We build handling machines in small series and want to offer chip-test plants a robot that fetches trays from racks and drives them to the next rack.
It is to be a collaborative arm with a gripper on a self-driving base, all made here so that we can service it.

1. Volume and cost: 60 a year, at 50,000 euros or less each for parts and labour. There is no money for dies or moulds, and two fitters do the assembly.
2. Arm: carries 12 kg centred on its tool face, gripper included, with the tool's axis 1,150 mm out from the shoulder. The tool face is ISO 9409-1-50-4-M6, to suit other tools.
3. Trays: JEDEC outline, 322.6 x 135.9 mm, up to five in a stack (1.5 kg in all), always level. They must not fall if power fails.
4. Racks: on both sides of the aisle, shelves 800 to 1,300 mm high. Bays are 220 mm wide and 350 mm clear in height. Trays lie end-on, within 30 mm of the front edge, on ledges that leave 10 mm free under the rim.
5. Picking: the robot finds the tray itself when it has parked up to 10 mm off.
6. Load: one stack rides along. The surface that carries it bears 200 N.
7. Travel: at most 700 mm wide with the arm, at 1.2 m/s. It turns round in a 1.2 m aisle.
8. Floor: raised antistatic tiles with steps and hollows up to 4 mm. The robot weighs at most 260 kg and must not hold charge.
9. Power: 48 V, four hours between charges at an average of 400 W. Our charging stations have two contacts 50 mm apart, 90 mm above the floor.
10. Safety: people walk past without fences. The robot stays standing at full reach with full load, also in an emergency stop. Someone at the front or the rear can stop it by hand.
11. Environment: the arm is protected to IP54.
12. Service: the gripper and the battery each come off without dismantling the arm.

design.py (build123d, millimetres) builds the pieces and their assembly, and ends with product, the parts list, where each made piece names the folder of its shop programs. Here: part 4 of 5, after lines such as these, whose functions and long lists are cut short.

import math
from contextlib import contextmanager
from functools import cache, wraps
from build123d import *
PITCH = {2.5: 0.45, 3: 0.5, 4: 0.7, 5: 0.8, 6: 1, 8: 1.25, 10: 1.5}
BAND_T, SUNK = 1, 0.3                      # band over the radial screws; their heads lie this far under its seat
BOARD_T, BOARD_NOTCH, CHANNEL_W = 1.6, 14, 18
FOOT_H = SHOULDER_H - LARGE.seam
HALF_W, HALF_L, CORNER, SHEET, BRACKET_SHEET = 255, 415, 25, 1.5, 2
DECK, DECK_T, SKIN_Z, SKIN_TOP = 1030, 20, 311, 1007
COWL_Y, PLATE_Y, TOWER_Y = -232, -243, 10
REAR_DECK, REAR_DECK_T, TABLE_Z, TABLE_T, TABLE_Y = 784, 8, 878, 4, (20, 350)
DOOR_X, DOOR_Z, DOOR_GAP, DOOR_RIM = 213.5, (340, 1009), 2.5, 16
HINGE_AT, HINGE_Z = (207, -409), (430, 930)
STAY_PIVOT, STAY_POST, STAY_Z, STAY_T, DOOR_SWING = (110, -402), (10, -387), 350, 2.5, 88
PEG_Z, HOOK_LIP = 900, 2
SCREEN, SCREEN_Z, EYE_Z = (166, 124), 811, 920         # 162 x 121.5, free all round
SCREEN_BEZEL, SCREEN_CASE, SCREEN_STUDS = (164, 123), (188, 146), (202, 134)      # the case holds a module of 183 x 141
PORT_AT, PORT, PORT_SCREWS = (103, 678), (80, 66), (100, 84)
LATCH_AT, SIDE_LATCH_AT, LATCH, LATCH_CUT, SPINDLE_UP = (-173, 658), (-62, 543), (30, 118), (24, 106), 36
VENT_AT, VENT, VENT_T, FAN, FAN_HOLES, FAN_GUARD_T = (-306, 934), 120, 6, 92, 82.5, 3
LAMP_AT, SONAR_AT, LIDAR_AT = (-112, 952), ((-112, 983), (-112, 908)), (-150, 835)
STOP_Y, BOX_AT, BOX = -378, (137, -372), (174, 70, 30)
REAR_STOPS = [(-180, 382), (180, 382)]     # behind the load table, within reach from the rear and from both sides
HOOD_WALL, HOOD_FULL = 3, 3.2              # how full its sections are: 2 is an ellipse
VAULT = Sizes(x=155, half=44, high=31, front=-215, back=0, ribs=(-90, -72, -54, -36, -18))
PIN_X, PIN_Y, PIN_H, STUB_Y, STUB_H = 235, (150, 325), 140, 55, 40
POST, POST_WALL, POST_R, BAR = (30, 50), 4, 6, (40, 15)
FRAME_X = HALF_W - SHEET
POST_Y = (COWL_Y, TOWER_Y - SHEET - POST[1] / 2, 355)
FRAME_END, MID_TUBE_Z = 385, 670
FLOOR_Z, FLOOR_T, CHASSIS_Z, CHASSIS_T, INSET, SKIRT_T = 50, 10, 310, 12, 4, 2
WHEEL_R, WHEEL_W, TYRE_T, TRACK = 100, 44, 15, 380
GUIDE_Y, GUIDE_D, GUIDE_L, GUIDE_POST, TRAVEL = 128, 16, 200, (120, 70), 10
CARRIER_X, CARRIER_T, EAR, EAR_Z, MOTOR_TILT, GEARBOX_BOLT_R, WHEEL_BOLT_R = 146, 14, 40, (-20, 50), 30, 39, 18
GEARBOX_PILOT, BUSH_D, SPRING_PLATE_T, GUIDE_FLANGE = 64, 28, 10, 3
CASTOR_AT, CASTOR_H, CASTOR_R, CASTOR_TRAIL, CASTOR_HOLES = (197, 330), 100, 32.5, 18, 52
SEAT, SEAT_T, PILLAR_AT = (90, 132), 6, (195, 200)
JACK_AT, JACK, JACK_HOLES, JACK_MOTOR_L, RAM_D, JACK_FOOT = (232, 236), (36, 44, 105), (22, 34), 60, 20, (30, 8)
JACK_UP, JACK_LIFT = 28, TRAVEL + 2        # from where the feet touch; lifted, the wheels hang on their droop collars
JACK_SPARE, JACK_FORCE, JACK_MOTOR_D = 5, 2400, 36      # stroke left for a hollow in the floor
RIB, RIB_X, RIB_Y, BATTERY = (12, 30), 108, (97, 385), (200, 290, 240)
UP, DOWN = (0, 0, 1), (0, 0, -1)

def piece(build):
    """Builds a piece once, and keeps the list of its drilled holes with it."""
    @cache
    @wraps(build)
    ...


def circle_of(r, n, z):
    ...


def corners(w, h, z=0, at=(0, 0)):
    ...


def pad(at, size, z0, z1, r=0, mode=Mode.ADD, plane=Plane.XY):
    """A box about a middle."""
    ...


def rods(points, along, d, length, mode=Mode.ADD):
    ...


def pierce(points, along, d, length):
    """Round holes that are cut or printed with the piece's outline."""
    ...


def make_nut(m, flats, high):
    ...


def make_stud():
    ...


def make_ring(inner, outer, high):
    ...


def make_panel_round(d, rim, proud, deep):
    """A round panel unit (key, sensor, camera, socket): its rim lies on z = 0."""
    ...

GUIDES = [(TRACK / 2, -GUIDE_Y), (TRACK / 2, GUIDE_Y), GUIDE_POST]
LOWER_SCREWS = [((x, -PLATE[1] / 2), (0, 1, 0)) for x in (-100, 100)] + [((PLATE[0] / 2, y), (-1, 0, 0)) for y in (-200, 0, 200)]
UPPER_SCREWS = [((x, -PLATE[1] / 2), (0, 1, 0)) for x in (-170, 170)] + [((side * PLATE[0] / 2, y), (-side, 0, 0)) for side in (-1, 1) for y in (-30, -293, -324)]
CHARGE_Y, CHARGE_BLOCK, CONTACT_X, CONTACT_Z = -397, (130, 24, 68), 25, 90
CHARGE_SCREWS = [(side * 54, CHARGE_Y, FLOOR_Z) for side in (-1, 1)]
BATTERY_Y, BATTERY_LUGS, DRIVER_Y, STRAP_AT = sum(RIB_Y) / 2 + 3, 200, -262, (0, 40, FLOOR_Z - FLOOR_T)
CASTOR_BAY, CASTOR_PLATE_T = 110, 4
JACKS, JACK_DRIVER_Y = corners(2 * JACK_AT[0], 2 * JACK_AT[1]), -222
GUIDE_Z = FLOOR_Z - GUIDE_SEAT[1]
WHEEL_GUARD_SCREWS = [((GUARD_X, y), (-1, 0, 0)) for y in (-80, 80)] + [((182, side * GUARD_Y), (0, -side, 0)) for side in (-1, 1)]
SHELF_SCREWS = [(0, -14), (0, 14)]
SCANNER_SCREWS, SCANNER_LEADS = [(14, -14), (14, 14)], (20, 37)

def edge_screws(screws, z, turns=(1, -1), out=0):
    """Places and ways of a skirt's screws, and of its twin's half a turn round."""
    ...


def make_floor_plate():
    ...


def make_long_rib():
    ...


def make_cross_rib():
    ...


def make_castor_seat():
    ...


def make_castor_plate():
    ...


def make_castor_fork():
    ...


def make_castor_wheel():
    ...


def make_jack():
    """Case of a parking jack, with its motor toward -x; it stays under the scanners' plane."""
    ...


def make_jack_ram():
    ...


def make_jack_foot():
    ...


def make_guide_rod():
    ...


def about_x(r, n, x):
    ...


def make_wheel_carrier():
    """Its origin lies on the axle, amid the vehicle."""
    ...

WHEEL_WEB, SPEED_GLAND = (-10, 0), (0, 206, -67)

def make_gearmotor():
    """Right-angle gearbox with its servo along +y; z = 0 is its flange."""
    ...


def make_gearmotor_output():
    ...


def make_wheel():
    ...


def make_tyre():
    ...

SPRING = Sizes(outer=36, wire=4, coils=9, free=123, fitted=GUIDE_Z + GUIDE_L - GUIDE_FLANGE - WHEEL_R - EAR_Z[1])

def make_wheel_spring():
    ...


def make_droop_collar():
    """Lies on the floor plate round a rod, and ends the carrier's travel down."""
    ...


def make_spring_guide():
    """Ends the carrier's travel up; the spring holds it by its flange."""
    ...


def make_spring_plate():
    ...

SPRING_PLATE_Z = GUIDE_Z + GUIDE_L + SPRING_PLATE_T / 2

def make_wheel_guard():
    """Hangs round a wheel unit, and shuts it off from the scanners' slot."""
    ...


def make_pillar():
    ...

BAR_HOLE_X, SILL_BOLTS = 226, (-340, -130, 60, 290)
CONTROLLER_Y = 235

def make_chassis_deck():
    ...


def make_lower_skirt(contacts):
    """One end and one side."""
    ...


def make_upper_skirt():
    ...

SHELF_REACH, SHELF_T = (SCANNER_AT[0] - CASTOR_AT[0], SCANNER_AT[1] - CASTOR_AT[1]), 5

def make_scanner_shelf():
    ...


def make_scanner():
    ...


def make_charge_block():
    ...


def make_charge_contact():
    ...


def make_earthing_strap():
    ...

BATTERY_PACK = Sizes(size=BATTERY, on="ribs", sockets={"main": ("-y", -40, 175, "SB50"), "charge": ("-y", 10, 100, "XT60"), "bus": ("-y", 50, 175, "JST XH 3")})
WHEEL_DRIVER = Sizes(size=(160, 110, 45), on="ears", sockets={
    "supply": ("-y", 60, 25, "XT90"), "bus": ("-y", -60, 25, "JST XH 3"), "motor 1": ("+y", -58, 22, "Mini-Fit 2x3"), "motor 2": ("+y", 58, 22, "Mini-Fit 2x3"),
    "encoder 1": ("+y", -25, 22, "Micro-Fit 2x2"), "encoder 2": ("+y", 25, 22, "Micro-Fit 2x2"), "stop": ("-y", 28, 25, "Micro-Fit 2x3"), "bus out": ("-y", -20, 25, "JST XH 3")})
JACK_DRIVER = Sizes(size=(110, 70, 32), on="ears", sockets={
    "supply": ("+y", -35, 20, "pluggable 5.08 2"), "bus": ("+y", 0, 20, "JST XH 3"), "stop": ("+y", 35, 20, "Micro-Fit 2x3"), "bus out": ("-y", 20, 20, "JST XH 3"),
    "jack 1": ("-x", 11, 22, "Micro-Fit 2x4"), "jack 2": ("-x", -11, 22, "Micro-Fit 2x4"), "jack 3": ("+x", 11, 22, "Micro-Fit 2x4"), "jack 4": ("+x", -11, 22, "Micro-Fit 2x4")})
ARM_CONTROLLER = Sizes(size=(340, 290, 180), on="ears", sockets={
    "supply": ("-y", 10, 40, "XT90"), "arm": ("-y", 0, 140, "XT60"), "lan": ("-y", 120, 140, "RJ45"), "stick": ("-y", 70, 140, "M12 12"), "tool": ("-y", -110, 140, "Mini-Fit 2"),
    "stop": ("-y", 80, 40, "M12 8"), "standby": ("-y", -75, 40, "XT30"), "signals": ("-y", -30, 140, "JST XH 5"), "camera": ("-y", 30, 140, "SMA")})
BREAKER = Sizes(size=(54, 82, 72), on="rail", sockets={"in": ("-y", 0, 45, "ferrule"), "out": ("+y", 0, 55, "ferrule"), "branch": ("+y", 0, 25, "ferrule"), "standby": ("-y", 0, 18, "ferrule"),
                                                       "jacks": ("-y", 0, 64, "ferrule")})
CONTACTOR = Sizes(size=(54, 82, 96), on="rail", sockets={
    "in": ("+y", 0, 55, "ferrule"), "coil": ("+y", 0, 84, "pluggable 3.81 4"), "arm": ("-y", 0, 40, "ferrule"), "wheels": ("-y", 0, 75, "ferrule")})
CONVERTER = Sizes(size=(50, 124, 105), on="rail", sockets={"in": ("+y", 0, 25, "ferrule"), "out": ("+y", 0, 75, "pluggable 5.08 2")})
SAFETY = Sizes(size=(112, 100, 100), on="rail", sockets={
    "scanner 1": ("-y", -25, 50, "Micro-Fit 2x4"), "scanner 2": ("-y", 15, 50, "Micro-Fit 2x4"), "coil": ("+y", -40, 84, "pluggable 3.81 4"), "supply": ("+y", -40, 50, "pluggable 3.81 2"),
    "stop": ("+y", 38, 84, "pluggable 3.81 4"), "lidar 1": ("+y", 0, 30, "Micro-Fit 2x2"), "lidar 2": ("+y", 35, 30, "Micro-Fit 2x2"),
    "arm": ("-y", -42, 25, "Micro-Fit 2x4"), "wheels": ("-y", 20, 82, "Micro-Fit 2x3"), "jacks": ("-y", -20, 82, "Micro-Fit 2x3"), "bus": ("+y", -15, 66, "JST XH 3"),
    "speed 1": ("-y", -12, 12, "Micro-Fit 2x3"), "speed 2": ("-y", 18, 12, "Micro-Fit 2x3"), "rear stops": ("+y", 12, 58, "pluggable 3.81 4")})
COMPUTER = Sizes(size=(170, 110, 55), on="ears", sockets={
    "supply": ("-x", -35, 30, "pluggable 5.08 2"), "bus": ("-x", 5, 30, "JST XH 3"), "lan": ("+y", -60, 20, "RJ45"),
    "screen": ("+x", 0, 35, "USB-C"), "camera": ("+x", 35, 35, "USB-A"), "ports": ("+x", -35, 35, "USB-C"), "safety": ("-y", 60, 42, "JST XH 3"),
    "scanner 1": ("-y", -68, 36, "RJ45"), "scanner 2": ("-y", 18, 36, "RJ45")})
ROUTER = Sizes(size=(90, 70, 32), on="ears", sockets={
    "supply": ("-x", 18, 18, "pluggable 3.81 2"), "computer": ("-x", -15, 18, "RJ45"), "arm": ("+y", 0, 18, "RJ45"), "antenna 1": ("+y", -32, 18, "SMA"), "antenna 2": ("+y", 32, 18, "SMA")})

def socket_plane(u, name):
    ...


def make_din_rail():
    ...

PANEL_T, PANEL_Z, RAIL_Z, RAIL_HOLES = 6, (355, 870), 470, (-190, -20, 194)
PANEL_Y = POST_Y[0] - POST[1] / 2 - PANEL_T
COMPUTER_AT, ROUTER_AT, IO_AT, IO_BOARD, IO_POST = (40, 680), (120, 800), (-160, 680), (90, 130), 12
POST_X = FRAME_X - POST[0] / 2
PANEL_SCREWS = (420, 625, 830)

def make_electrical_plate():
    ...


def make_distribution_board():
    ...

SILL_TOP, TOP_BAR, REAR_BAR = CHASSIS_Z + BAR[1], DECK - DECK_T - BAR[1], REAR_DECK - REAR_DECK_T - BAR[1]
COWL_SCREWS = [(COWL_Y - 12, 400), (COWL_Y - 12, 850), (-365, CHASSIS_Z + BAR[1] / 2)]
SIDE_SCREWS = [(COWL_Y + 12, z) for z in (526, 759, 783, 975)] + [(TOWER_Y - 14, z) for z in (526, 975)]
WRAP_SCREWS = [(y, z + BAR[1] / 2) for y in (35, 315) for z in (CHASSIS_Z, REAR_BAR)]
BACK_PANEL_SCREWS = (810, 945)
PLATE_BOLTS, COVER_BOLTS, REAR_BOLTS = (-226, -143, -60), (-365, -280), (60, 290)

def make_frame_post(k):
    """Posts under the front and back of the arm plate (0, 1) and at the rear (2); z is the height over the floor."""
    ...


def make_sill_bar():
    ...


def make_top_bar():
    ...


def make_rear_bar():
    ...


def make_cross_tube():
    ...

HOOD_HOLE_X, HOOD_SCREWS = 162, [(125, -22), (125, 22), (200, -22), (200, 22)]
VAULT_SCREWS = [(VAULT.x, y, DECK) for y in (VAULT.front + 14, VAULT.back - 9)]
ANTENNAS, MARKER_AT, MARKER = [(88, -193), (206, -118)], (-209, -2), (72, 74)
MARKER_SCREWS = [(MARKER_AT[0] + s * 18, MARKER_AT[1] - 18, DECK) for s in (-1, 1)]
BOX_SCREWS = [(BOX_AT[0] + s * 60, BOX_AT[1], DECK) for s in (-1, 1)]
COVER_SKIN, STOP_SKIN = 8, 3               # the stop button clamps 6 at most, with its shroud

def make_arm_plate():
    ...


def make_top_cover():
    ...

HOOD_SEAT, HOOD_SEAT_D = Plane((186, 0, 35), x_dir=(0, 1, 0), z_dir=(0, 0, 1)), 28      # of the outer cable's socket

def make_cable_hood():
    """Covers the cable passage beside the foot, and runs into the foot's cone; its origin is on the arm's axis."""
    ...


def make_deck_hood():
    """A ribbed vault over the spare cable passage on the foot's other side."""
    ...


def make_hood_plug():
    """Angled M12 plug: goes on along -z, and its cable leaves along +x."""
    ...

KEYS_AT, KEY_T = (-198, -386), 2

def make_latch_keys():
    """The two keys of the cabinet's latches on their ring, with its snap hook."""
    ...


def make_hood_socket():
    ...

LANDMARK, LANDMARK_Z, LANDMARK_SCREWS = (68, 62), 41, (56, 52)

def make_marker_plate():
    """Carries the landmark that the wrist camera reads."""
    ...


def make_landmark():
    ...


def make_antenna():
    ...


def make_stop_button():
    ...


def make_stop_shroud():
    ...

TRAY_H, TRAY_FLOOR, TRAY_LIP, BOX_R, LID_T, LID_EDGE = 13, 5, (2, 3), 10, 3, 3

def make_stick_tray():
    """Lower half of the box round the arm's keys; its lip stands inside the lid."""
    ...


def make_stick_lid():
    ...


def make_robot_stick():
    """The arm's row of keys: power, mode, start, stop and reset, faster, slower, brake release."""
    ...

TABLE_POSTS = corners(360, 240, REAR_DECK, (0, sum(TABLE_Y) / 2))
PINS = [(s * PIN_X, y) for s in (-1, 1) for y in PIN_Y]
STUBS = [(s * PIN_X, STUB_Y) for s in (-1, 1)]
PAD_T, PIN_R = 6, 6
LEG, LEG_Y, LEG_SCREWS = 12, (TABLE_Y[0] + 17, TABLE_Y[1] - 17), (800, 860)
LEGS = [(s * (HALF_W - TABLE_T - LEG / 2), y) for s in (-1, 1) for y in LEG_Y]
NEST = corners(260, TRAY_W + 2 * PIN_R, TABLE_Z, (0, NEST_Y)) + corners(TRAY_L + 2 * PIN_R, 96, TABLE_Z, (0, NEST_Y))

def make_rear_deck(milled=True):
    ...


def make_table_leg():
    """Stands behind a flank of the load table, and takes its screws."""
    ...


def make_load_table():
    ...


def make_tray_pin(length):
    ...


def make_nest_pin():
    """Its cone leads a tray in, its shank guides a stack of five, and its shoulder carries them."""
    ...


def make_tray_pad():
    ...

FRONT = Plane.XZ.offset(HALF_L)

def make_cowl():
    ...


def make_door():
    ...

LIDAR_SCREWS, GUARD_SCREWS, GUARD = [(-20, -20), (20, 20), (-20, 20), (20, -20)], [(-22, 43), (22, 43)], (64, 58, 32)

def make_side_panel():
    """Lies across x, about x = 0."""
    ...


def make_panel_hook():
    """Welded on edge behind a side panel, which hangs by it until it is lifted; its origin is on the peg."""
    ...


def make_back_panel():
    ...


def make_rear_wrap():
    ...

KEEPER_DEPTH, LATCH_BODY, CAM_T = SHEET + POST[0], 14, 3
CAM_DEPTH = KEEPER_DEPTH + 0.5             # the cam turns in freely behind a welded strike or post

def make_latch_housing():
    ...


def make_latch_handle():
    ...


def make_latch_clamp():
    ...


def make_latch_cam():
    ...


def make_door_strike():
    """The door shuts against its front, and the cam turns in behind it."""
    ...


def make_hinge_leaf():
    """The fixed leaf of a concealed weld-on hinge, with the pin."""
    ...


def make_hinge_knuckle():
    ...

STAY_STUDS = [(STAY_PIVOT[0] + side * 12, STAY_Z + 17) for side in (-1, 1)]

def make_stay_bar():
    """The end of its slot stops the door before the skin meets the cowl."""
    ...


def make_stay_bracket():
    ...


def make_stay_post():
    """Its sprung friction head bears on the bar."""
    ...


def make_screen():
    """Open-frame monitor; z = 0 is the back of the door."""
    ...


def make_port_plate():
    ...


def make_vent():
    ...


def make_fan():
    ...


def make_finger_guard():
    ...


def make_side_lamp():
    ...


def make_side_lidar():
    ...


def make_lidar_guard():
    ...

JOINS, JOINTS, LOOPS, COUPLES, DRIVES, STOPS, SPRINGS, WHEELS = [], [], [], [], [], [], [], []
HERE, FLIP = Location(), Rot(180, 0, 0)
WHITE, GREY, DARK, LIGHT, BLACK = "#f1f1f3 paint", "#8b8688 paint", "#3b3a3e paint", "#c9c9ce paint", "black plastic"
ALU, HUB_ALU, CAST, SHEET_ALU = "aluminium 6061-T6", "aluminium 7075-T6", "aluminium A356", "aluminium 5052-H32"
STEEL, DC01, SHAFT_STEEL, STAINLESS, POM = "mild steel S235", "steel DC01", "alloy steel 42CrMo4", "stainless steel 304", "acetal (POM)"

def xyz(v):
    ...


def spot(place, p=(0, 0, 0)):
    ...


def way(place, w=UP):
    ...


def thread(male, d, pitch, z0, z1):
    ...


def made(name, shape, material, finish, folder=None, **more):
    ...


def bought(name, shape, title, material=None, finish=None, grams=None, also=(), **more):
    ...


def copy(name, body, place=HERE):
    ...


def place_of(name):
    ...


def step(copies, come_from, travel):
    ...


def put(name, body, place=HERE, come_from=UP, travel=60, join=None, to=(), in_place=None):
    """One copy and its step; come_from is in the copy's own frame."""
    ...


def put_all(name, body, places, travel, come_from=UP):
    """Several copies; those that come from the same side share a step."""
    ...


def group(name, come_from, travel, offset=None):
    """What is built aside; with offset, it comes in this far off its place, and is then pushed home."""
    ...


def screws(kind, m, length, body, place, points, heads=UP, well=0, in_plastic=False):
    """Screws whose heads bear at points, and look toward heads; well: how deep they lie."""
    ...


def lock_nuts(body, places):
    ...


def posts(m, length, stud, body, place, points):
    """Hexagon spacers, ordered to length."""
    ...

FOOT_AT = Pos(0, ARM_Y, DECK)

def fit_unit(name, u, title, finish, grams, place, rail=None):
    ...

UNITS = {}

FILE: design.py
def fit_wheel(s, side):
    """A sprung wheel unit; s is the sign of its x."""
    carrier, wheel = f"{side} carrier", f"{side} wheel"
    at = Pos(0, 0, WHEEL_R) * Rot(0, 0, 90 - 90 * s)
    axle = lambda x: at * Plane((x, 0, 0), x_dir=(0, 1, 0), z_dir=(1, 0, 0)).location
    title = "servo gearmotor 48 V 400 W with brake 1.5 N m, encoder and second sine-cosine safety encoder, right-angle planetary gearbox 20:1"
    rod = bought("Guide rod", make_guide_rod(), "hardened shaft 16 x 200, both ends tapped M8, spanner flats 14", "hardened shaft steel", "chrome")
    guides = put_all(rod, "vehicle", [Pos(s * x, y, GUIDE_Z) for x, y in GUIDES], 20)
    screws("cap", 8, 25, "vehicle", HERE, [(s * x, y, FLOOR_Z - FLOOR_T) for x, y in GUIDES], DOWN)      # 0.5 of play all round: tightened once the carrier has lined the rods up
    top = GUIDE_Z + GUIDE_L
    collars = [put(made("Droop collar", make_droop_collar(), POM, BLACK), "vehicle", place_of(g), UP, GUIDE_L) for g in guides[:2]]
    with group(f"{side} wheel unit", UP, 260):
        frame = put(made("Wheel carrier", make_wheel_carrier(), ALU, "aluminium"), carrier, at)
        bushes = [put(bought("Linear bearing", make_ring(GUIDE_D / 2 + 0.02, BUSH_D / 2, 70), "linear ball bushing LM16LUU, 16 x 28 x 70", "bearing steel 100Cr6", "steel", 145), carrier,
                      Pos(s * x, y, WHEEL_R + EAR_Z[0]), UP, 80, "glue", frame) for x, y in GUIDES[:2]]
        motor = [copy(bought("Wheel gearmotor", make_gearmotor(), title, ALU, "black paint", 3200), carrier, axle(CARRIER_X) * Rot(0, 0, s * (90 - MOTOR_TILT))),
                 copy(bought("Gearmotor output", make_gearmotor_output(), title, "steel C45", "steel", 600), wheel, axle(CARRIER_X))]
        step(motor, [-s, 0, 0], 50)
        screws("cap", 5, 22, carrier, at, about_x(GEARBOX_BOLT_R, 6, CARRIER_X + CARRIER_T), (1, 0, 0))
        with group(wheel, (s, 0, 0), 60):
            rim = put(made("Drive wheel", make_wheel(), ALU, "aluminium"), wheel, axle(TRACK / 2))
            tyre = put(bought("Tyre", make_tyre(), "antistatic polyurethane tread ring 200 x 44 x 170", "TPU", "#5a5a5e plastic", 460), wheel, axle(TRACK / 2), UP, 50, "glue", rim)
        screws("cap", 6, 20, wheel, axle(TRACK / 2), circle_of(WHEEL_BOLT_R, 6, WHEEL_WEB[1]))
    seat = top - GUIDE_FLANGE
    for x, y in GUIDES[:2]:
        spring = put(made("Wheel spring", make_wheel_spring(), "spring steel", "blackened steel"), "vehicle", Pos(s * x, y, seat - SPRING.fitted), UP, 110)
        sleeve = put(made("Spring guide", make_spring_guide(), POM, BLACK), "vehicle", Pos(s * x, y, seat - SPRING.fitted + TRAVEL), UP, 100)
        SPRINGS.append({"copy": spring, "from": ["vehicle", [s * x, y, seat]], "to": [carrier, [s * x, y, seat - SPRING.fitted]]})
    put(made("Spring plate", make_spring_plate(), STEEL, "zinc steel"), "vehicle", Pos(0, 0, SPRING_PLATE_Z) * Rot(0, 90 - 90 * s, 0), (0, 0, s))
    screws("cap", 8, 25, "vehicle", HERE, [(s * x, y, top + SPRING_PLATE_T) for x, y in GUIDES])
    turn = Rot(0, 0, 90 - 90 * s)
    put(made("Wheel guard", make_wheel_guard(), SHEET_ALU, DARK), "vehicle", turn, (1, 0, 0), 70)
    screws("button", 5, 10, "vehicle", turn, *outward(*edge_screws(WHEEL_GUARD_SCREWS, SPRING_PLATE_Z, (1,), SKIRT_T)))
    JOINTS.append({"name": f"{side} suspension", "type": "slide", "on": "vehicle", "moves": carrier, "at": [s * TRACK / 2, GUIDE_Y, WHEEL_R], "axis": [0, 0, 1], "range": [-TRAVEL, TRAVEL], "holds_by": "load"})
    JOINTS.append({"name": wheel, "type": "hinge", "on": carrier, "moves": wheel, "at": [s * CARRIER_X, 0, WHEEL_R], "axis": [1, 0, 0]})
    STOPS.extend([{"joint": f"{side} suspension", "at": -TRAVEL, "between": [bushes[1], collars[1]]}, {"joint": f"{side} suspension", "at": TRAVEL, "between": [bushes[1], sleeve]}])
    DRIVES.append({"joint": wheel, "by": motor, "rated": 24, "peak": 44, "speed": 860, "brake": True})
    WHEELS.append([wheel, tyre])


# Each foot runs down until its load cell finds the floor; then all lift in step, and are trimmed until both diagonals carry the same.
# One jack can carry the whole robot.
def fit_jack(k, x, y):
    at, ram = Pos(x, y, 0) * Rot(0, 0, 180 * (x < 0)), f"jack {k}"
    title = f"linear actuator 48 V 72 W, {JACK_FORCE} N, stroke {JACK_UP + JACK_LIFT + JACK_SPARE}, self-locking worm and lead screw, load cell, Hall encoder, limit switches, socket for a hand key"
    pair = [copy(bought("Parking jack", make_jack(), title, ALU, "black paint", 620), "vehicle", at), copy(bought("Jack ram", make_jack_ram(), title, "stainless steel 303", "steel", 190), ram, at)]
    step(pair, list(UP), 50)
    screws("button", 5, 20, "vehicle", at, corners(*JACK_HOLES, FLOOR_Z - FLOOR_T), DOWN)
    put(bought("Jack foot", make_jack_foot(), "polyurethane foot 30 x 8 with M8 stud", "TPU", "#5a5a5e plastic", 18, thread(True, 8, PITCH[8], JACK_FOOT[1], JACK_FOOT[1] + 12)), ram, at, DOWN, 14)
    JOINTS.append({"name": ram, "type": "slide", "on": "vehicle", "moves": ram, "at": [x, y, FLOOR_Z + 20], "axis": list(DOWN), "range": [-JACK_UP, JACK_LIFT + JACK_SPARE]})
    DRIVES.append({"joint": ram, "by": pair, "rated": JACK_FORCE, "peak": 3200, "speed": 8, "brake": True})


def fit_chassis():
    floor = put(made("Floor plate", make_floor_plate(), STEEL, DARK), "vehicle")
    for turn in (0, 180):      # fillet welds
        put(made("Cross rib", make_cross_rib(), STEEL, DARK), "vehicle", Rot(0, 0, turn) * Pos(0, 0, FLOOR_Z), UP, 40, "weld", floor)
        for s in (-1, 1):
            put(made("Long rib", make_long_rib(), STEEL, DARK), "vehicle", Rot(0, 0, turn) * Pos(s * RIB_X, 0, FLOOR_Z), UP, 40, "weld", floor)
    castors = [Pos(*p) for p in corners(2 * CASTOR_AT[0], 2 * CASTOR_AT[1])]
    for at in castors:
        put(made("Castor seat", make_castor_seat(), STEEL, DARK), "vehicle", at, UP, 40, "weld", floor)
    title = "swivel castor 65 mm, 150 kg, polyurethane wheel"
    for k, at in enumerate(castors, 1):
        swivel, wheel, axle = f"castor {k} swivel", f"castor {k} wheel", at * Pos(0, CASTOR_TRAIL, CASTOR_R)
        unit = [copy(bought("Castor plate", make_castor_plate(), title, STEEL, "zinc steel", 240), "vehicle", at), copy(bought("Castor fork", make_castor_fork(), title, STEEL, "zinc steel", 280), swivel, at),
                copy(bought("Castor wheel", make_castor_wheel(), title, "PA6", "#5a5a5e plastic", 180), wheel, axle * Rot(0, 90, 0))]
        step(unit, [0, 0, -1], 80)
        screws("cap", 6, 10, "vehicle", at, corners(CASTOR_HOLES, CASTOR_HOLES, CASTOR_H - CASTOR_PLATE_T), DOWN)
        JOINTS.append({"name": swivel, "type": "hinge", "on": "vehicle", "moves": swivel, "at": spot(at, (0, 0, CASTOR_H - 10)), "axis": [0, 0, 1]})
        JOINTS.append({"name": wheel, "type": "hinge", "on": swivel, "moves": wheel, "at": spot(axle), "axis": [1, 0, 0]})
        WHEELS.append([wheel, unit[2]])
    fit_wheel(-1, "left")
    fit_wheel(1, "right")
    for k, (x, y, _) in enumerate(JACKS, 1):
        fit_jack(k, x, y)
    put(bought("Earthing strap", make_earthing_strap(), "antistatic drag strap, conductive rubber, with a brass eyelet", "rubber", "black rubber"), "vehicle", Pos(*STRAP_AT), DOWN, 10)
    screws("cap", 6, 10, "vehicle", Pos(*STRAP_AT), [(0, 0, -2)], DOWN)
    # With the rear skirts off and its four screws out, the battery slides out backward on the ribs
    fit_unit("Battery", BATTERY_PACK, "LiFePO4 battery 48 V 50 Ah with BMS protection, thermistors, fuse, CAN and switched charge port", "#27456e paint", 26000, Pos(0, BATTERY_Y, FLOOR_Z))
    screws("cap", 6, 12, "vehicle", HERE, corners(2 * RIB_X, BATTERY_LUGS, FLOOR_Z + RIB[1] + 3, (0, BATTERY_Y)))
    fit_unit("Wheel driver", WHEEL_DRIVER, "two-axis servo driver 48 V 2 x 20 A with brake outputs, safe stop inputs and standby supply", "aluminium", 900, Pos(0, DRIVER_Y, FLOOR_Z))
    with group("charging contacts", UP, 40):
        holder = put(made("Charge block", make_charge_block(), POM, BLACK), "vehicle", Pos(0, CHARGE_Y, 0))
        for s in (-1, 1):
            at = Pos(s * CONTACT_X, CHARGE_Y - CHARGE_BLOCK[1] / 2, CONTACT_Z) * Rot(90, 0, 0)
            put(made("Charge contact", make_charge_contact(), "copper", "nickel"), "vehicle", at, UP, 35, "press", holder)
            behind = at * Pos(0, 0, -CHARGE_BLOCK[1] - 1.6)      # the washer is wider than the bore, and keeps the contact in the block
            put(bought("Contact washer", make_ring(3.2, 9, 1.6), "large washer 6.4 x 18 x 1.6", "brass C360", "brass"), "vehicle", behind, DOWN, 10)
            CONTACT_SCREWS.extend(screws("cap", 6, 12, "vehicle", behind, [(0, 0, 0)], DOWN))
    put_all(bought("Compression sleeve", make_ring(3.3, 5, 24), "spacer sleeve 6.6 x 10 x 24", STEEL, "zinc steel"), "vehicle", [Pos(*p) for p in CHARGE_SCREWS], 80)
    put_all(bought("Washer M6", make_ring(3.2, 6, 1.6), "ISO7089 M6"), "vehicle", [Pos(0, 0, 24) * Pos(*p) for p in CHARGE_SCREWS], 60)
    screws("cap", 6, 35, "vehicle", Pos(0, 0, 25.6), CHARGE_SCREWS, UP, 45)
    for k, turn in enumerate((180, 0), 1):
        at = Rot(0, 0, turn) * Pos(*CASTOR_AT, CASTOR_H + SEAT_T)
        with group(f"scanner {k}", UP, 40):
            put(made("Scanner shelf", make_scanner_shelf(), STEEL, DARK), "vehicle", at)
            put(bought("Safety scanner", make_scanner(), "safety laser scanner 270 degrees with range data by Ethernet, 24 V 4 W", "PC", BLACK, 650), "vehicle", at * Pos(*SHELF_REACH, SHELF_T))
            screws("sunk", 5, 12, "vehicle", at * Pos(*SHELF_REACH), [(*p, SUNK) for p in SCANNER_SCREWS], DOWN, in_plastic=True)
        screws("cap", 5, 10, "vehicle", at, [(*p, SHELF_T) for p in SHELF_SCREWS])
    pillars = lambda z: corners(2 * PILLAR_AT[0], 2 * PILLAR_AT[1], z)
    put_all(made("Pillar", make_pillar(), ALU, "aluminium"), "vehicle", [Pos(*p) for p in pillars(FLOOR_Z)], 40)
    screws("cap", 10, 30, "vehicle", HERE, pillars(FLOOR_Z - FLOOR_T), DOWN)
    mounts(floor, UP, Y, charge=(0, -25, FLOOR_Z))
    with group("chassis deck", UP, 60):
        deck = put(made("Chassis deck", make_chassis_deck(), ALU, "aluminium"), "vehicle")
        mounts(deck, DOWN, Y, scanner_1=(130, 240, CHASSIS_Z - CHASSIS_T), scanner_2=(130, -100, CHASSIS_Z - CHASSIS_T))
        mounts(deck, DOWN, X, scanner_0=(-55, -392, CHASSIS_Z - CHASSIS_T))
        mounts(deck, DOWN, NEG_X, wheel_stop=(115, -392, CHASSIS_Z - CHASSIS_T))
        mounts(deck, DOWN, NEG_Y, **{f"scan_{k}": (148, y, CHASSIS_Z - CHASSIS_T) for k, y in enumerate((275, 30, -200))})
        mounts(deck, DOWN, Y, **{f"jack_{k}_{i}": (x, y, CHASSIS_Z - CHASSIS_T) for k, x in ((2, -166), (4, 166)) for i, y in enumerate((-70, 120))})
        fit_unit("Jack driver", JACK_DRIVER, "four-channel levelling actuator driver 48 V 4 x 2 A with load cell and encoder inputs, CAN and two enable inputs", "aluminium", 260, Pos(0, JACK_DRIVER_Y, CHASSIS_Z - CHASSIS_T) * FLIP)
    screws("cap", 10, 30, "vehicle", HERE, pillars(CHASSIS_Z))


CONTACT_SCREWS = []
PEGS = [(POST_Y[0] + POST[1] / 2, 1), (POST_Y[1] - POST[1] / 2, -1)]
PANEL = Pos(0, PANEL_Y, 0) * Rot(90, 0, 0)


def fit_stop(at):
    put(bought("Stop shroud", make_stop_shroud(), "guard ring for a 22 mm emergency stop", "PA6", "#e9e22a plastic"), "vehicle", at)
    put(bought("Emergency stop button", make_stop_button(), "emergency stop button 22 mm, 40 mm head, two NC contacts", "PA6", "#a3141e plastic", 60, thread(True, 22, 1, 0, -18)), "vehicle", at)
    put(bought("Stop nut", make_nut(22, 28, 5), "ring nut M22 x 1", "PA6", BLACK, also=thread(False, 22, 1, 0, 5)), "vehicle", at * Pos(0, 0, -STOP_SKIN - 5), DOWN, 45)


def fit_frame():
    """Controller, welded frame, electrical plate and decks."""
    fit_unit("Arm controller", ARM_CONTROLLER, "cobot controller 48 V DC, 1000 W, 1500 W peak, with standby supply, electronic fuses, brake chopper, safe speed limits, safe home output, 16 inputs and 16 outputs", DARK, 11000, Pos(0, CONTROLLER_Y, CHASSIS_Z))
    with group("frame", UP, 250):      # MIG welded in a jig
        uprights = {}
        for s in (1, -1):
            bar = lambda z: Pos(0, 0, z + BAR[1] / 2) * Rot(0, 90 - 90 * s, 0)
            with group(f"frame side {'right' if s > 0 else 'left'}", (s, 0, 0), 30):
                sill = put(made("Sill bar", make_sill_bar(), STEEL, DARK), "vehicle", bar(CHASSIS_Z))
                uprights[s] = [put(made(name, make_frame_post(k), STEEL, DARK), "vehicle", Pos(s * POST_X, POST_Y[k], 0), UP, 30, "weld", sill) for k, name in enumerate(("Front post", "Middle post", "Rear post"))]
                put(made("Top bar", make_top_bar(), STEEL, DARK), "vehicle", bar(TOP_BAR), (0, 0, s), 30, "weld", uprights[s][:2])
                put(made("Rear bar", make_rear_bar(), STEEL, DARK), "vehicle", bar(REAR_BAR), (0, 0, s), 30, "weld", uprights[s][1:])
            if s > 0:
                tubes = [(k, put(made("Cross tube", make_cross_tube(), STEEL, DARK), "vehicle", Pos(0, POST_Y[k], z - POST[1] / 2 - 6), (-1, 0, 0), 30, "weld", uprights[1][k]))
                         for k, z in ((0, TOP_BAR), (1, TOP_BAR), (1, MID_TUBE_Z), (2, REAR_BAR))]
        JOINS.extend([tube, uprights[-1][k], "weld"] for k, tube in tubes)
    for s in (-1, 1):
        screws("cap", 8, 25, "vehicle", HERE, [(s * BAR_HOLE_X, y, SILL_TOP) for y in SILL_BOLTS])
        screws("cap", 6, 8, "vehicle", HERE, [(s * POST_X, y, PEG_Z) for y, _ in PEGS], [(0, out, 0) for _, out in PEGS])
    fit_mounts()
    with group("electrical plate", (0, -1, 0), 60):
        put(made("Electrical plate", make_electrical_plate(), ALU, "aluminium"), "vehicle", PANEL)
        fit_plate_mounts()
        rail = put(bought("DIN rail", make_din_rail(), "top-hat rail 35 x 7.5 x 400", DC01, "zinc steel"), "vehicle", PANEL * Pos(0, RAIL_Z))
        screws("button", 4, 6, "vehicle", PANEL, [(x, RAIL_Z, 1) for x in RAIL_HOLES])
        for name, u, title, finish, grams, x in (("Converter", CONVERTER, "DC converter 48 V to 24 V 240 W", "aluminium", 750, -155), ("Main breaker", BREAKER, "two-pole DC breaker and isolator 32 A with three fused 10 A branches", "white plastic", 400, -70),
                                                 ("Contactor", CONTACTOR, "two-pole safety contactor 48 V DC 50 A with precharge and mirror contact, 24 V coil", "grey plastic", 550, 15),
                                                 ("Safety controller", SAFETY, "safety controller 24 V 9 W, two channels, with speed and direction monitor for two sine-cosine encoders", "#e8c020 plastic", 580, 130)):
            fit_unit(name, u, title, finish, grams, PANEL * Pos(x, RAIL_Z), rail)
        fit_unit("Navigation computer", COMPUTER, "fanless computer 24 V 40 W with CAN and three LAN ports", "aluminium", 1300, PANEL * Pos(*COMPUTER_AT))
        fit_unit("Router", ROUTER, "wireless router 24 V 5 W", DARK, 280, PANEL * Pos(*ROUTER_AT))
        holes = corners(IO_BOARD[0] - 10, IO_BOARD[1] - 10, 0, IO_AT)
        posts(3, IO_POST, 6, "vehicle", PANEL, holes)
        put(made("Distribution board", make_distribution_board(), "FR4", "green plastic"), "vehicle", PANEL * Pos(*IO_AT, IO_POST))
        screws("cap", 3, 8, "vehicle", PANEL * Pos(0, 0, IO_POST + BOARD_T), holes)
    screws("button", 4, 10, "vehicle", PANEL, [(s * POST_X, z, 0) for s in (-1, 1) for z in PANEL_SCREWS])
    put(made("Arm plate", make_arm_plate(), ALU, "#dcdadb paint"), "vehicle")
    screws("cap", 8, 25, "vehicle", HERE, [(s * BAR_HOLE_X, y, DECK - 9) for s in (-1, 1) for y in PLATE_BOLTS])
    with group("top cover", UP, 60):
        put(made("Top cover", make_top_cover(), ALU, WHITE), "vehicle")
        fit_stop(Pos(0, STOP_Y, DECK))
        at = Pos(*BOX_AT, DECK)
        put(made("Stick tray", make_stick_tray(), ALU, "aluminium"), "vehicle", at)
        put(bought("Robot stick", make_robot_stick(), "key panel with seven keys, 24 V, with lead", "ABS", "#d9d9dc plastic", 120), "vehicle", at * Pos(0, 0, TRAY_FLOOR))
        screws("cap", 4, 16, "vehicle", Pos(0, 0, TRAY_FLOOR + 4), BOX_SCREWS)
    screws("cap", 6, 25, "vehicle", HERE, [(s * BAR_HOLE_X, y, TOP_BAR) for s in (-1, 1) for y in COVER_BOLTS], DOWN)
    put(made("Stick lid", make_stick_lid(), "acrylic", "clear"), "vehicle", Pos(*BOX_AT, DECK), UP, 30, "rests", "Stick tray-1")
    put_all(bought("Antenna", make_antenna(), "folding WLAN antenna on an M8 bulkhead, with lead", "ABS", BLACK, 25, thread(True, 8, 1.25, 0, -DECK_T)), "vehicle",
            [Pos(*p, DECK) * Rot(0, 0, turn) for p, turn in zip(ANTENNAS, (0, -12))], 30)


def on_side(s, at):
    return Plane((s * HALF_W, *at), x_dir=(0, s, 0), z_dir=(s, 0, 0)).location


def fit_latch(body, turning, at):
    title = "flush swing-handle latch with lock and detent"
    pair = [copy(bought("Latch housing", make_latch_housing(), title, "zinc", "chrome", 110), body, at), copy(bought("Latch handle", make_latch_handle(), title, "zinc", "chrome", 60), turning, at)]
    step(pair, way(at), 45)
    put(bought("Latch clamp", make_latch_clamp(), "rear clamp of a flush latch", DC01, "zinc steel"), body, at * Pos(0, -20), DOWN, 20)
    screws("button", 4, 8, body, at, [(0, -20, -LATCH_BODY - 2)], DOWN)
    JOINTS.append({"name": turning, "type": "hinge", "on": body, "moves": turning, "at": spot(at, (0, SPINDLE_UP, 0)), "axis": way(at), "holds_by": pair})


def fit_cam(turning, at, cam_turn):
    put(made("Latch cam", make_latch_cam(), STEEL, "zinc steel"), turning, at * Pos(0, SPINDLE_UP, -CAM_DEPTH) * Rot(0, 0, cam_turn), DOWN, 10)
    screws("button", 6, 10, turning, at, [(0, SPINDLE_UP, -CAM_DEPTH - CAM_T)], DOWN)


def fit_round(name, title, body, at, proud, grams, wall=SHEET):
    """A 16 mm panel unit and its nut."""
    put(bought(name, make_panel_round(16, 20, proud, 20), title, "PA6", BLACK, grams, thread(True, 16, 1, 0, -19)), body, at, UP, 25)
    put(bought("Panel nut", make_nut(16, 19, 3), "ring nut M16 x 1", "PA6", BLACK, also=thread(False, 16, 1, 0, 3)), body, at * Pos(0, 0, -wall - 3), DOWN, 22)


def both_sides(places):
    return [(s * HALF_W, y, z) for s in (-1, 1) for y, z in places], [(s, 0, 0) for s in (-1, 1) for _ in places]


def fit_panels():
    for s, side in ((-1, "left"), (1, "right")):
        with group(f"{side} panel", (s, 0, 0), 40, (0, 0, HOOK_LIP + 0.3)):
            panel = put(made("Side panel", make_side_panel(), DC01, WHITE), "vehicle", Pos(s * (HALF_W - SHEET / 2), 0, 0))
            for y, out in PEGS:
                put(made("Panel hook", make_panel_hook(), DC01, WHITE), "vehicle", Pos(s * POST_X, y + 3 * out, PEG_Z) * Rot(0, 0, 90 - 90 * s), (-1, 0, 0), 20, "weld", panel)      # TIG
            put(bought("Side lamp", make_side_lamp(), "amber LED side lamp 24 V 1 W", "PC", "#e2711d plastic", 25), "vehicle", on_side(s, LAMP_AT), UP, 15)
            screws("button", 3, 6, "vehicle", on_side(s, LAMP_AT), [(k * 35, 0, -SHEET) for k in (-1, 1)], DOWN)
            for at in SONAR_AT:
                fit_round("Ultrasonic sensor", "ultrasonic sensor M16, 24 V", "vehicle", on_side(s, at), 4, 20)
            at = on_side(s, LIDAR_AT)
            put(bought("Side lidar", make_side_lidar(), "area lidar for an upright plane, 24 V 3 W, with lead", "PC", BLACK, 160), "vehicle", at, UP, 15)
            screws("button", 3, 6, "vehicle", at, [(*p, -SHEET) for p in LIDAR_SCREWS], DOWN)
            put(made("Lidar guard", make_lidar_guard(), SHEET_ALU, WHITE), "vehicle", at)
            screws("button", 3, 8, "vehicle", at, [(*p, 2) for p in GUARD_SCREWS])
            lock_nuts("vehicle", [at * Pos(*p, -SHEET) * FLIP for p in GUARD_SCREWS])
            fit_latch("vehicle", f"{side} latch", on_side(s, SIDE_LATCH_AT))
        fit_cam(f"{side} latch", on_side(s, SIDE_LATCH_AT), 90 - 90 * s)
    screws("button", 4, 8, "vehicle", HERE, *both_sides(SIDE_SCREWS))
    front = lambda at: FRONT.location * Pos(*at)
    with group("cowl", (0, -1, 0), 200):
        cowl = put(made("Cowl", make_cowl(), DC01, WHITE), "vehicle")
        strike = put(made("Door strike", make_door_strike(), STEEL, WHITE), "vehicle", Pos(-DOOR_X, -HALF_L, LATCH_AT[1] + SPINDLE_UP), (0, 1, 0), 30, "weld", cowl)      # TIG
        door = put(made("Door", make_door(), DC01, WHITE), "door", HERE, (0, -1, 0), 30)
        for z in HINGE_Z:
            pair = [copy(bought("Hinge leaf", make_hinge_leaf(), "concealed weld-on hinge 50", STEEL, WHITE), "vehicle", Pos(*HINGE_AT, z)),
                    copy(bought("Hinge knuckle", make_hinge_knuckle(), "concealed weld-on hinge 50", STEEL, WHITE), "door", Pos(*HINGE_AT, z))]
            step(pair, [0, 1, 0], 30)
            JOINS.extend([[pair[0], cowl, "weld"], [pair[1], door, "weld"]])
        mounts(door, Y, X, "door", camera=(165, SHEET - HALF_L, 795), screen=(165, SHEET - HALF_L, 755), ports=(165, SHEET - HALF_L, 590))
        studs = corners(*SCREEN_STUDS, 0, (0, SCREEN_Z))
        for p in studs:
            put(bought("Stud M3x10", make_stud(), "STUD M3x10"), "door", front(p) * FLIP, DOWN, 15, "press", door)
        put(bought("Touch screen", make_screen(), "open-frame touch monitor 8 inch, picture 162 x 121.5, USB-C, 7 W", "ABS", "#c9cbe0 plastic", 750), "door", front((0, SCREEN_Z, -SHEET)), DOWN, 20)
        lock_nuts("door", [front(p) * Pos(0, 0, -SHEET - 2) * FLIP for p in studs])
        put(bought("Port plate", make_port_plate(), "service port panel with USB hub: RJ45, display, HDMI, two USB", ALU, "#b9ada2 paint", 180), "door", front((*PORT_AT, -SHEET)), DOWN, 20)
        screws("button", 3, 8, "door", front(PORT_AT), corners(*PORT_SCREWS))
        fit_round("Door camera", "USB camera M16, 5 V 1 W, with lead", "door", front((0, EYE_Z)), 3, 20)
        fit_latch("door", "door latch", front(LATCH_AT))
        fit_cam("door latch", front(LATCH_AT), 180)
        for p in STAY_STUDS:
            put("Stud M3x10", "door", front(p) * FLIP, DOWN, 15, "press", door)
        title, along = "sliding friction stay for a cabinet door, with stop", Vector(*STAY_POST) - Vector(*STAY_PIVOT)
        stay = [copy(bought("Stay bracket", make_stay_bracket(), title, STEEL, "zinc steel", 30), "door", Pos(*STAY_PIVOT)),
                copy(bought("Stay bar", make_stay_bar(), title, STEEL, "zinc steel", 50), "stay", Plane((*STAY_PIVOT, STAY_Z), x_dir=along).location),
                copy(bought("Stay post", make_stay_post(), title, STEEL, "zinc steel", 100), "vehicle", Pos(*STAY_POST))]
        step(stay, list(Y), 20)
        lock_nuts("door", [front(p) * Pos(0, 0, -SHEET - 2) * FLIP for p in STAY_STUDS])
        for s in (-1, 1):
            at = on_side(s, VENT_AT)
            put(bought("Vent grille", make_vent(), "louvred fan grille 120 x 120 with brass M4 threads", "ABS", "#b8a596 plastic", 50), "vehicle", at, UP, 20)
            put(bought("Fan", make_fan(), "fan 92 x 25, 24 V 2 W", "PBT-GF30", BLACK, 95), "vehicle", at * Pos(0, 0, -SHEET), DOWN, 30)
            put(bought("Finger guard", make_finger_guard(), "finger guard 92 x 92", "PA6", BLACK, 12), "vehicle", at * Pos(0, 0, -SHEET - 25), DOWN, 20)
            screws("cap", 4, 35, "vehicle", at, corners(FAN_HOLES, FAN_HOLES, -SHEET - 25 - FAN_GUARD_T), DOWN)
    screws("button", 4, 8, "vehicle", HERE, *both_sides(COWL_SCREWS))
    screws("cap", 8, 25, "vehicle", HERE, [(*STAY_POST, CHASSIS_Z - CHASSIS_T)], DOWN)
    JOINTS.insert(-1, {"name": "door", "type": "hinge", "on": "vehicle", "moves": "door", "at": [*HINGE_AT, HINGE_Z[0]], "axis": [0, 0, 1], "range": [0, DOOR_SWING], "after": {"door latch": -90}, "holds_by": stay[1:]})
    JOINTS.append({"name": "stay", "type": "hinge", "on": "door", "moves": "stay", "at": [*STAY_PIVOT, STAY_Z], "axis": [0, 0, 1]})
    LOOPS.append({"between": ["stay", "vehicle"], "type": "slot", "at": [*STAY_POST, STAY_Z + STAY_T / 2], "axis": [0, 0, 1], "along": way(place_of(stay[1]), X)})
    STOPS.extend([{"joint": "door", "at": 0, "between": [door, strike]}, {"joint": "door", "at": DOOR_SWING, "between": stay[1:]}])
    put(made("Back panel", make_back_panel(), SHEET_ALU, WHITE), "vehicle", HERE, (0, 1, 0), 30)
    screws("button", 4, 8, "vehicle", HERE, [(s * POST_X, TOWER_Y, z) for s in (-1, 1) for z in BACK_PANEL_SCREWS], (0, 1, 0))
    put(made("Rear wrap", make_rear_wrap(), SHEET_ALU, WHITE), "vehicle", HERE, (0, 1, 0), 420)
    screws("button", 4, 8, "vehicle", HERE, *both_sides(WRAP_SCREWS))
    for turn, name in ((0, "Front lower skirt"), (180, "Rear lower skirt")):
        put(made(name, make_lower_skirt(turn == 0), SHEET_ALU, DARK), "vehicle", Rot(0, 0, turn), (0, -1, 0), 30)
        put(made("Upper skirt", make_upper_skirt(), SHEET_ALU, DARK), "vehicle", Rot(0, 0, turn), (0, -1, 0), 420)
    screws("button", 5, 10, "vehicle", HERE, *outward(*edge_screws(LOWER_SCREWS, FLOOR_Z - FLOOR_T / 2, out=SKIRT_T)))
    screws("button", 5, 10, "vehicle", HERE, *outward(*edge_screws(UPPER_SCREWS, CHASSIS_Z - CHASSIS_T / 2, out=SKIRT_T)))


def outward(points, ways):
    return points, [tuple(-c for c in w) for w in ways]


HOOD_AT = FOOT_AT * Rot(0, 0, 180)

def fit_decks():
    """Load table and marker."""
    with group("rear deck", UP, 60, (0, 4, 0)):
        put(made("Rear deck", make_rear_deck(), ALU, "aluminium"), "vehicle")
        put_all(made("Table leg", make_table_leg(), ALU, "aluminium"), "vehicle", [Pos(*p) for p in LEGS], 20)
        screws("sunk", 5, 16, "vehicle", HERE, [(*p, REAR_DECK - REAR_DECK_T + SUNK) for p in LEGS], DOWN)
        for p in REAR_STOPS:
            fit_stop(Pos(*p, REAR_DECK))
    screws("cap", 6, 20, "vehicle", HERE, [(s * BAR_HOLE_X, y, REAR_DECK) for s in (-1, 1) for y in REAR_BOLTS])
    posts(6, TABLE_Z - TABLE_T - REAR_DECK, 8, "vehicle", HERE, TABLE_POSTS)
    with group("load table", UP, 100):
        put(made("Load table", make_load_table(), SHEET_ALU, WHITE), "vehicle")
        put_all(made("Tray pad", make_tray_pad(), ALU, "black paint"), "vehicle", [Pos(x, y, TABLE_Z) * Rot(0, 0, 180 * (x > 0)) for x, y in PINS], 20)
        put_all(made("Tray pin", make_tray_pin(PIN_H), ALU, "aluminium"), "vehicle", [Pos(x, y, TABLE_Z + PAD_T) for x, y in PINS], 20)
        put_all(made("Short tray pin", make_tray_pin(STUB_H), ALU, "aluminium"), "vehicle", [Pos(x, y, TABLE_Z) for x, y in STUBS], 20)
        put_all(made("Nest pin", make_nest_pin(), ALU, "aluminium"), "vehicle", [Pos(*p) for p in NEST], 20)
        screws("cap", 5, 16, "vehicle", HERE, [(x, y, TABLE_Z - TABLE_T) for x, y in PINS], DOWN)
        screws("button", 5, 10, "vehicle", HERE, [(x, y, TABLE_Z - TABLE_T) for x, y, *_ in STUBS + NEST], DOWN)
    screws("button", 6, 10, "vehicle", HERE, [(x, y, TABLE_Z) for x, y, _ in TABLE_POSTS])
    screws("button", 4, 12, "vehicle", HERE, *both_sides([(y, z) for y in LEG_Y for z in LEG_SCREWS]))
    with group("marker", UP, 20):
        put(made("Marker plate", make_marker_plate(), SHEET_ALU, WHITE), "vehicle", Pos(*MARKER_AT, DECK))
        at = Pos(*MARKER_AT, DECK + LANDMARK_Z) * Rot(90, 0, 0)
        put(bought("Landmark", make_landmark(), "landmark tile for the wrist camera", SHEET_ALU, WHITE), "vehicle", at, UP, 10)
        screws("button", 3, 8, "vehicle", at, corners(*LANDMARK_SCREWS, 1))
        lock_nuts("vehicle", [at * Pos(*p) * FLIP for p in corners(*LANDMARK_SCREWS, -BRACKET_SHEET)])
    screws("button", 4, 8, "vehicle", Pos(0, 0, 2), MARKER_SCREWS)


def fit_hoods():
    seat = HOOD_AT * HOOD_SEAT.location * Rot(0, 0, -25)
    with group("cable hood", NEG_X, 40):
        put(made("Cable hood", make_cable_hood(), "PA12", WHITE), "vehicle", HOOD_AT)
        put(bought("Hood socket", make_hood_socket(), "M12 panel socket, 4 pins, with leads", "PA6", BLACK, 14, thread(True, 16, 1, 0, -11) + thread(True, 12, 1, 2, 6.2)), "vehicle", seat, UP, 20)
        put("Panel nut", "vehicle", seat * Pos(0, 0, -HOOD_WALL - 3), DOWN, 45)
    screws("cap", 4, 8, "vehicle", HOOD_AT, [(*p, HOOD_WALL) for p in HOOD_SCREWS], UP, FOOT_H)
    put(bought("Hood plug", make_hood_plug(), "M12 angled plug, 4 pins", "PA6", BLACK, also=thread(False, 12, 1, 0, 4)), "vehicle", seat * Pos(0, 0, 2.2), UP, 15)
    put(made("Deck hood", make_deck_hood(), "PA12", WHITE), "vehicle", HERE, Y, VAULT.back - VAULT.front)
    screws("cap", 4, 8, "vehicle", Pos(0, 0, HOOD_WALL), VAULT_SCREWS, UP, VAULT.high)
    put(bought("Latch keys", make_latch_keys(), "two keys of the latches on a ring with snap hook", "brass C360", "steel"), "vehicle", Pos(*KEYS_AT, DECK), UP, 20, "rests", "Top cover-1")


# ---------------------------------------------------------------- wiring
# Rails
#   48 V battery, 50 Ah -> main breaker 32 A -> safety contactor -> wheel driver (2 x 8 A) and the arm controller's drive input; wheels and arm never run together
#     The controller shares 21 A among the joints (31 A for a second), behind an electronic fuse; J2 at rated torque and speed takes 19 A. A 12 A fuse on J3's board guards the wrist (10 A)
#   48 V standby branch, 10 A -> arm controller, which stays on in a stop: stick, jaw motor (24 V 2 A), joints' logic and tool board (48 V 1 A), brakes (48 V 1 A, through its safety relays)
#   48 V jack branch, 10 A -> jack driver: 4 x 1.5 A, 4 x 2 A at the start
#   48 V branch, 10 A -> converter 24 V 10 A, which gives 4.9 A and feeds no drive -> distribution board: computer with screen and camera 2 A (fuse 3 A), router 0.3 A (1 A), fans, lamps
#     and ultrasonic sensors 0.4 A (1 A), safety branch 2.2 A (4 A): controller and speed monitor 0.4, scanners 0.4, lidars 0.3, contactor coil 0.3, wheel driver's standby 0.8
#   24 V 1 A of the tool board -> wrist camera, status ring, tool socket
# Drivers and inputs
#   Wheel motors, their brakes and encoders: wheel driver. Jacks and their limit switches: jack driver. Both, and the battery's BMS, are on the computer's CAN bus
#   The BMS closes its charge port on the computer's order, and only while it finds the charger's voltage on the contacts.  Jaw motor: its own driver, commanded from the tool socket
#   Scanners: range data by Ethernet to the computer, which maps, localises and docks by it
#   Three stop buttons (two channels; the rear two in series), the scanners' fields, side lidars and jacks: safety controller. It stops all drives on their ramps by their two-channel
#   inputs (stop category 1), and after an emergency stop then drops the contactor and reads its mirror contact; all brakes then close
#   It frees the arm only while all four jacks carry load. It lets the jacks go up, and with the jacks up frees the wheels, only while the arm controller's two safe outputs say STOWED
#   Each wheel motor's second encoder goes straight to it: from their speeds and directions it chooses the scanners' fields itself, and stops the wheels above that field's speed
#   In a stop the stick's keys reset it, or release one chosen brake of the arm while held; the screen releases the wheels' brakes

HARNESSES, MOUNTS, UNUSED = [], {}, {}
MOUNT_H, CLIP_BASE = 5, (12, 7)
X, Y, NEG_X, NEG_Y = (1, 0, 0), (0, 1, 0), (-1, 0, 0), (0, -1, 0)
IO, SAFE, NAV, CONTROL = "Distribution board-1", "Safety controller", "Navigation computer", "Arm controller"


@piece
def make_tie_mount():
    """The cable lies along x, and the tie passes under the bridge."""
    with BuildPart() as part:
        pad((0, 0), (19, 19), 0, 1.5, 2)
        pad((0, 0), (9, 6), 1.5, MOUNT_H)
        pad((0, 0), (5.5, 6), 1.5, 3.5, mode=Mode.SUBTRACT)
    return part.part


@piece
def make_cable_clip(bore):
    """Snaps shut round a bundle that lies along x; drawn shut"""
    with BuildPart() as part:
        pad((0, 0), CLIP_BASE, 0, 1.5, 2)
        pad((0, 0), (8, 4), 1.5, MOUNT_H)
        rods([(-4, 0, MOUNT_H + bore / 2)], X, bore + 2.4, 8)
        pierce([(-4, 0, MOUNT_H + bore / 2)], X, bore, 8)
    return part.part


def mounts(host, normal, along, body="vehicle", **places):
    name = bought("Tie mount", make_tie_mount(), "self-adhesive cable tie mount 19 x 19", "PA6", "white plastic")
    for key, at in places.items():
        MOUNTS[key] = put(name, body, Plane(at, x_dir=along, z_dir=normal).location, UP, 10, "glue", host)


def on_plate(x, z, out):
    return (x, PANEL_Y - out, z)


def fit_mounts():
    mounts("Chassis deck-1", UP, Y, standby=(-82, -205, CHASSIS_Z), battery=(-45, -205, CHASSIS_Z), arm_supply=(10, -205, CHASSIS_Z), arm_stop=(80, -205, CHASSIS_Z))
    tube, z = POST_Y[1] - POST[0] / 2, MID_TUBE_Z - POST[1] / 2 - 6
    mounts("Cross tube-3", NEG_Y, UP, tool=(-110, tube, z), arm=(0, tube, z), stick=(70, tube, z), lan=(120, tube, z))
    for k, post in enumerate(("Middle post-1", "Rear post-1")):
        mounts(post, NEG_X, Y, **{f"rear_stop_{k}": (FRAME_X - POST[0], POST_Y[k + 1], 515 + 75 * k)})
    mounts("Cross tube-4", DOWN, NEG_X, rear_stop_2=(40, POST_Y[2], REAR_BAR - POST[1] - 6))


def fit_plate_mounts():
    plate = "Electrical plate-1"
    mounts(plate, NEG_Y, UP, stop_1=on_plate(214, 850, 0), stop_2=on_plate(214, 650, 0), can=on_plate(-113, 385, 0), scan_lan_1=on_plate(-28, 385, 0), scan_lan_2=on_plate(58, 385, 0))
    mounts(plate, NEG_Y, UP, speed_1=on_plate(118, 366, 0), speed_2=on_plate(148, 366, 0))
    mounts(plate, NEG_Y, X, safety=on_plate(-20, 605, 0), router=on_plate(-40, 825, 0), fan=on_plate(0, 855, 0))
    mounts(plate, Y, X, right_panel=on_plate(0, 830, -PANEL_T), left_lidar=on_plate(0, 690, -PANEL_T))
    mounts(plate, Y, UP, lan_top=on_plate(120, 770, -PANEL_T), stick_top=on_plate(50, 770, -PANEL_T))


def unit_end(name, socket_name):
    mouth = place_of(name + "-1") * socket_plane(UNITS[name], socket_name).location
    end = {"on": name + "-1", "by": UNITS[name].sockets[socket_name][3], "at": spot(mouth), "out": way(mouth), "row": way(mouth, X), "keyed": "label"}
    return dict(end, pitch=18) if end["by"] == "ferrule" else end


def end_on(name, at, out, by="lead", row=None, **more):
    """An end on a copy, in that copy's own frame."""
    return {"on": name, "by": by, "at": spot(place_of(name), at), "out": way(place_of(name), out), **({"row": way(place_of(name), row)} if row else {}), **more}


def on_board(name, ref, **more):
    return {"board": name, "ref": ref, "keyed": "label", **more}


def tie(key, d):
    place = place_of(MOUNTS[key])
    return {"tie": MOUNTS[key], "at": spot(place, (0, 0, MOUNT_H + d / 2 + 0.2)), "along": way(place, X)}


def harness(name, after, a, stations, b, wires=(), cable=None, **style):
    """One run from end a to end b. stations: points and holds in turn; wires: (net, pin at a, pin at b, size and colour, amps)."""
    lengths, holds = UNUSED.setdefault(name, iter(FREE_LENGTHS.get(name, [0] * 12))), {}
    via = ["a", next(lengths)]
    for station in stations:
        if isinstance(station, dict):
            holds[f"h{len(holds) + 1}"] = station
            via += [f"h{len(holds)}", next(lengths)]
        else:
            via.append(xyz(station))
    this = {"name": name, "after": after, "ends": {"a": a, "b": b}, "holds": holds, "runs": [{"via": via + ["b"], **style}],
            "wires": [[net, f"a.{p}", f"b.{q}", size, amps] for net, p, q, size, amps in wires], "cables": [dict(cable, **{"from": "a", "to": "b"})] if cable else []}
    HARNESSES.append({key: value for key, value in this.items() if value})
    return HARNESSES[-1]


def branch(loom, key, end, hold, points=(), leaving=True, dressed=True):
    """A further end of a harness, and its run from one of the holds or to it."""
    loom["ends"][key] = end
    first, last = (hold, key) if leaving else (key, hold)
    loom["runs"].append({"via": [first, next(UNUSED[loom["name"]]), *map(xyz, points), last], "dressed": dressed})


def pair(net, size, amps, back="GND"):
    return [(net, 1, 1, size + " red", amps), (back, 2, 2, size + " black", amps)]


def cores(kind, d, nets, amps):
    colours = ("brown", "white", "blue", "black", "grey", "pink", "violet", "orange", "green")
    return {"kind": kind, "d": d, "cores": [[net, str(k), str(k), colours[k - 1], amps] for k, net in enumerate(nets, 1)]}


def wire_power():
    after, plate = "Arm plate-1", "Distribution board-1"
    harness("Battery lead", after, unit_end("Battery", "main"), [(-35, 10, 250), (-40, -70, 320), tie("battery", 11), (-65, -285, 340)], unit_end("Main breaker", "in"), pair("BATTERY", "10 mm2 flex", 30), dressed=True)
    harness("Contactor link", plate, unit_end("Main breaker", "out"), [on_plate(-28, 562, 55)], unit_end("Contactor", "in"), pair("MAIN", "10 mm2 flex", 26), dressed=True)
    harness("Converter feed", plate, unit_end("Main breaker", "branch"), [on_plate(-80, 555, 25), on_plate(-120, 575, 25)], unit_end("Converter", "in"), pair("BRANCH", "1.5 mm2", 2.8), dressed=True)
    harness("Arm supply", after, unit_end("Contactor", "arm"), [(12, -280, 338), tie("arm_supply", 9), (10, -40, 335)], unit_end(CONTROL, "supply"), pair("DRIVES", "6 mm2 silicone", 21), dressed=True)
    harness("Arm standby", after, unit_end("Main breaker", "standby"), [(-80, -274, 340), tie("standby", 5), (-76, -40, 335)], unit_end(CONTROL, "standby"), pair("STANDBY", "AWG16", 4), dressed=True)
    harness("Wheel supply", after, unit_end("Contactor", "wheels"), [(25, -340, 305), (60, -365, 140), (60, -362, 90)], unit_end("Wheel driver", "supply"), pair("DRIVES", "6 mm2 silicone", 17), dressed=True)
    rings = [{"on": screw, "by": "ring M6", "at": spot(place_of(screw)), "out": list(UP), "row": list(Y)} for screw in CONTACT_SCREWS]
    charge = harness("Charge lead", MOUNTS["charge"], unit_end("Battery", "charge"), [(5, 45, 105), tie("charge", 7), (0, -90, 92), (0, -230, 125), {"at": [0, -340, 135], "along": list(NEG_Y)}], rings[0],
                     [("CHARGE", 1, 1, "2.5 mm2 silicone red", 15)], dressed=True)
    charge["ends"]["c"] = rings[1]
    charge["runs"].append(["h2", charge["runs"][0]["via"][-2], "c"])
    charge["wires"].append(["GND", "a.2", "c.1", "2.5 mm2 silicone black", 15])
    harness("24 V feed", plate, unit_end("Converter", "out"), [on_plate(-157, 600, 72)], on_board(IO, "J1"), pair("+24V", "AWG16", 4.9), cover="twisted")
    harness("Safety supply", plate, on_board(IO, "J2"), [on_plate(-95, 612, 35), tie("safety", 3.6), on_plate(45, 603, 12), on_plate(84, 585, 30)], unit_end(SAFE, "supply"), pair("SAFETY_24V", "AWG20", 2.2), cover="twisted")
    harness("Computer supply", plate, on_board(IO, "J3"), [on_plate(-105, 652, 45)], unit_end(NAV, "supply"), pair("COMPUTER_24V", "AWG22", 2), cover="twisted")
    harness("Router supply", plate, on_board(IO, "J4"), [on_plate(-105, 770, 45), tie("router", 3)], unit_end("Router", "supply"), pair("ROUTER_24V", "AWG22", 0.3), cover="twisted")
    harness("Jack supply", after, unit_end("Main breaker", "jacks"), [(-70, -335, 345), (-55, -335, 290), (-38, -305, 278)], unit_end("Jack driver", "supply"),
            pair("JACKS_48V", "AWG16", 6), cover="twisted", dressed=True)
    for k, (x, y, _) in enumerate(JACKS, 1):
        s = math.copysign(1, x)
        stations = [(s * 105, -245, 262), (s * 112, -262, 200), (s * 115, -245, 150)] if y < 0 else [
            (s * 115, -200, 276), (s * 160, -140, 280), tie(f"jack_{k}_0", 5.5), tie(f"jack_{k}_1", 5.5), (s * 150, 190, 270), (s * 120, 228, 215), (s * 118, 236, 160)]
        harness(f"Jack {k}", "@chassis deck", unit_end("Jack driver", f"jack {k}"), stations, end_on(f"Parking jack-{k}", (-JACK[0] / 2 - JACK_MOTOR_L, 0, FLOOR_Z + JACK[2] - 20), NEG_X),
                cable=cores("7x0.25 cable", 5.5, [f"JACK{k}_{net}" for net in ("A", "B", "12V", "0V", "UP", "PULSE", "LOAD")], 1.5), dressed=True)
    for k, s in ((1, -1), (2, 1)):
        motor = f"Wheel gearmotor-{k}"
        harness(f"Wheel motor {k}", "Wheel driver-1", end_on(motor, (0, 140, -33), UP), [(s * 152, -150, 170), (s * 140, -185, 125), (s * 95, -150, 98), (s * 62, -160, 78)], unit_end("Wheel driver", f"motor {k}"),
                [(f"WHEEL{k}_{net}", pin, pin, size, amps) for pin, (net, size, amps) in enumerate(
                    (("U", "AWG16 PTFE red", 8), ("V", "AWG16 PTFE white", 8), ("W", "AWG16 PTFE black", 8), ("BRAKE", "AWG22 PTFE brown", 0.3), ("BRAKE_0V", "AWG22 PTFE blue", 0.3)), 1)], cover="braid")
        harness(f"Wheel encoder {k}", "Wheel driver-1", end_on(motor, (0, 182, -33), UP), [(s * 145, -185, 195), (s * 110, -225, 185), (s * 40, -190, 150), (s * 25, -155, 105)], unit_end("Wheel driver", f"encoder {k}"),
                cable=cores("4x0.14 screened robot cable", 4.2, [f"ENCODER{k}_{net}" for net in ("5V", "0V", "A", "B")], 0.1))
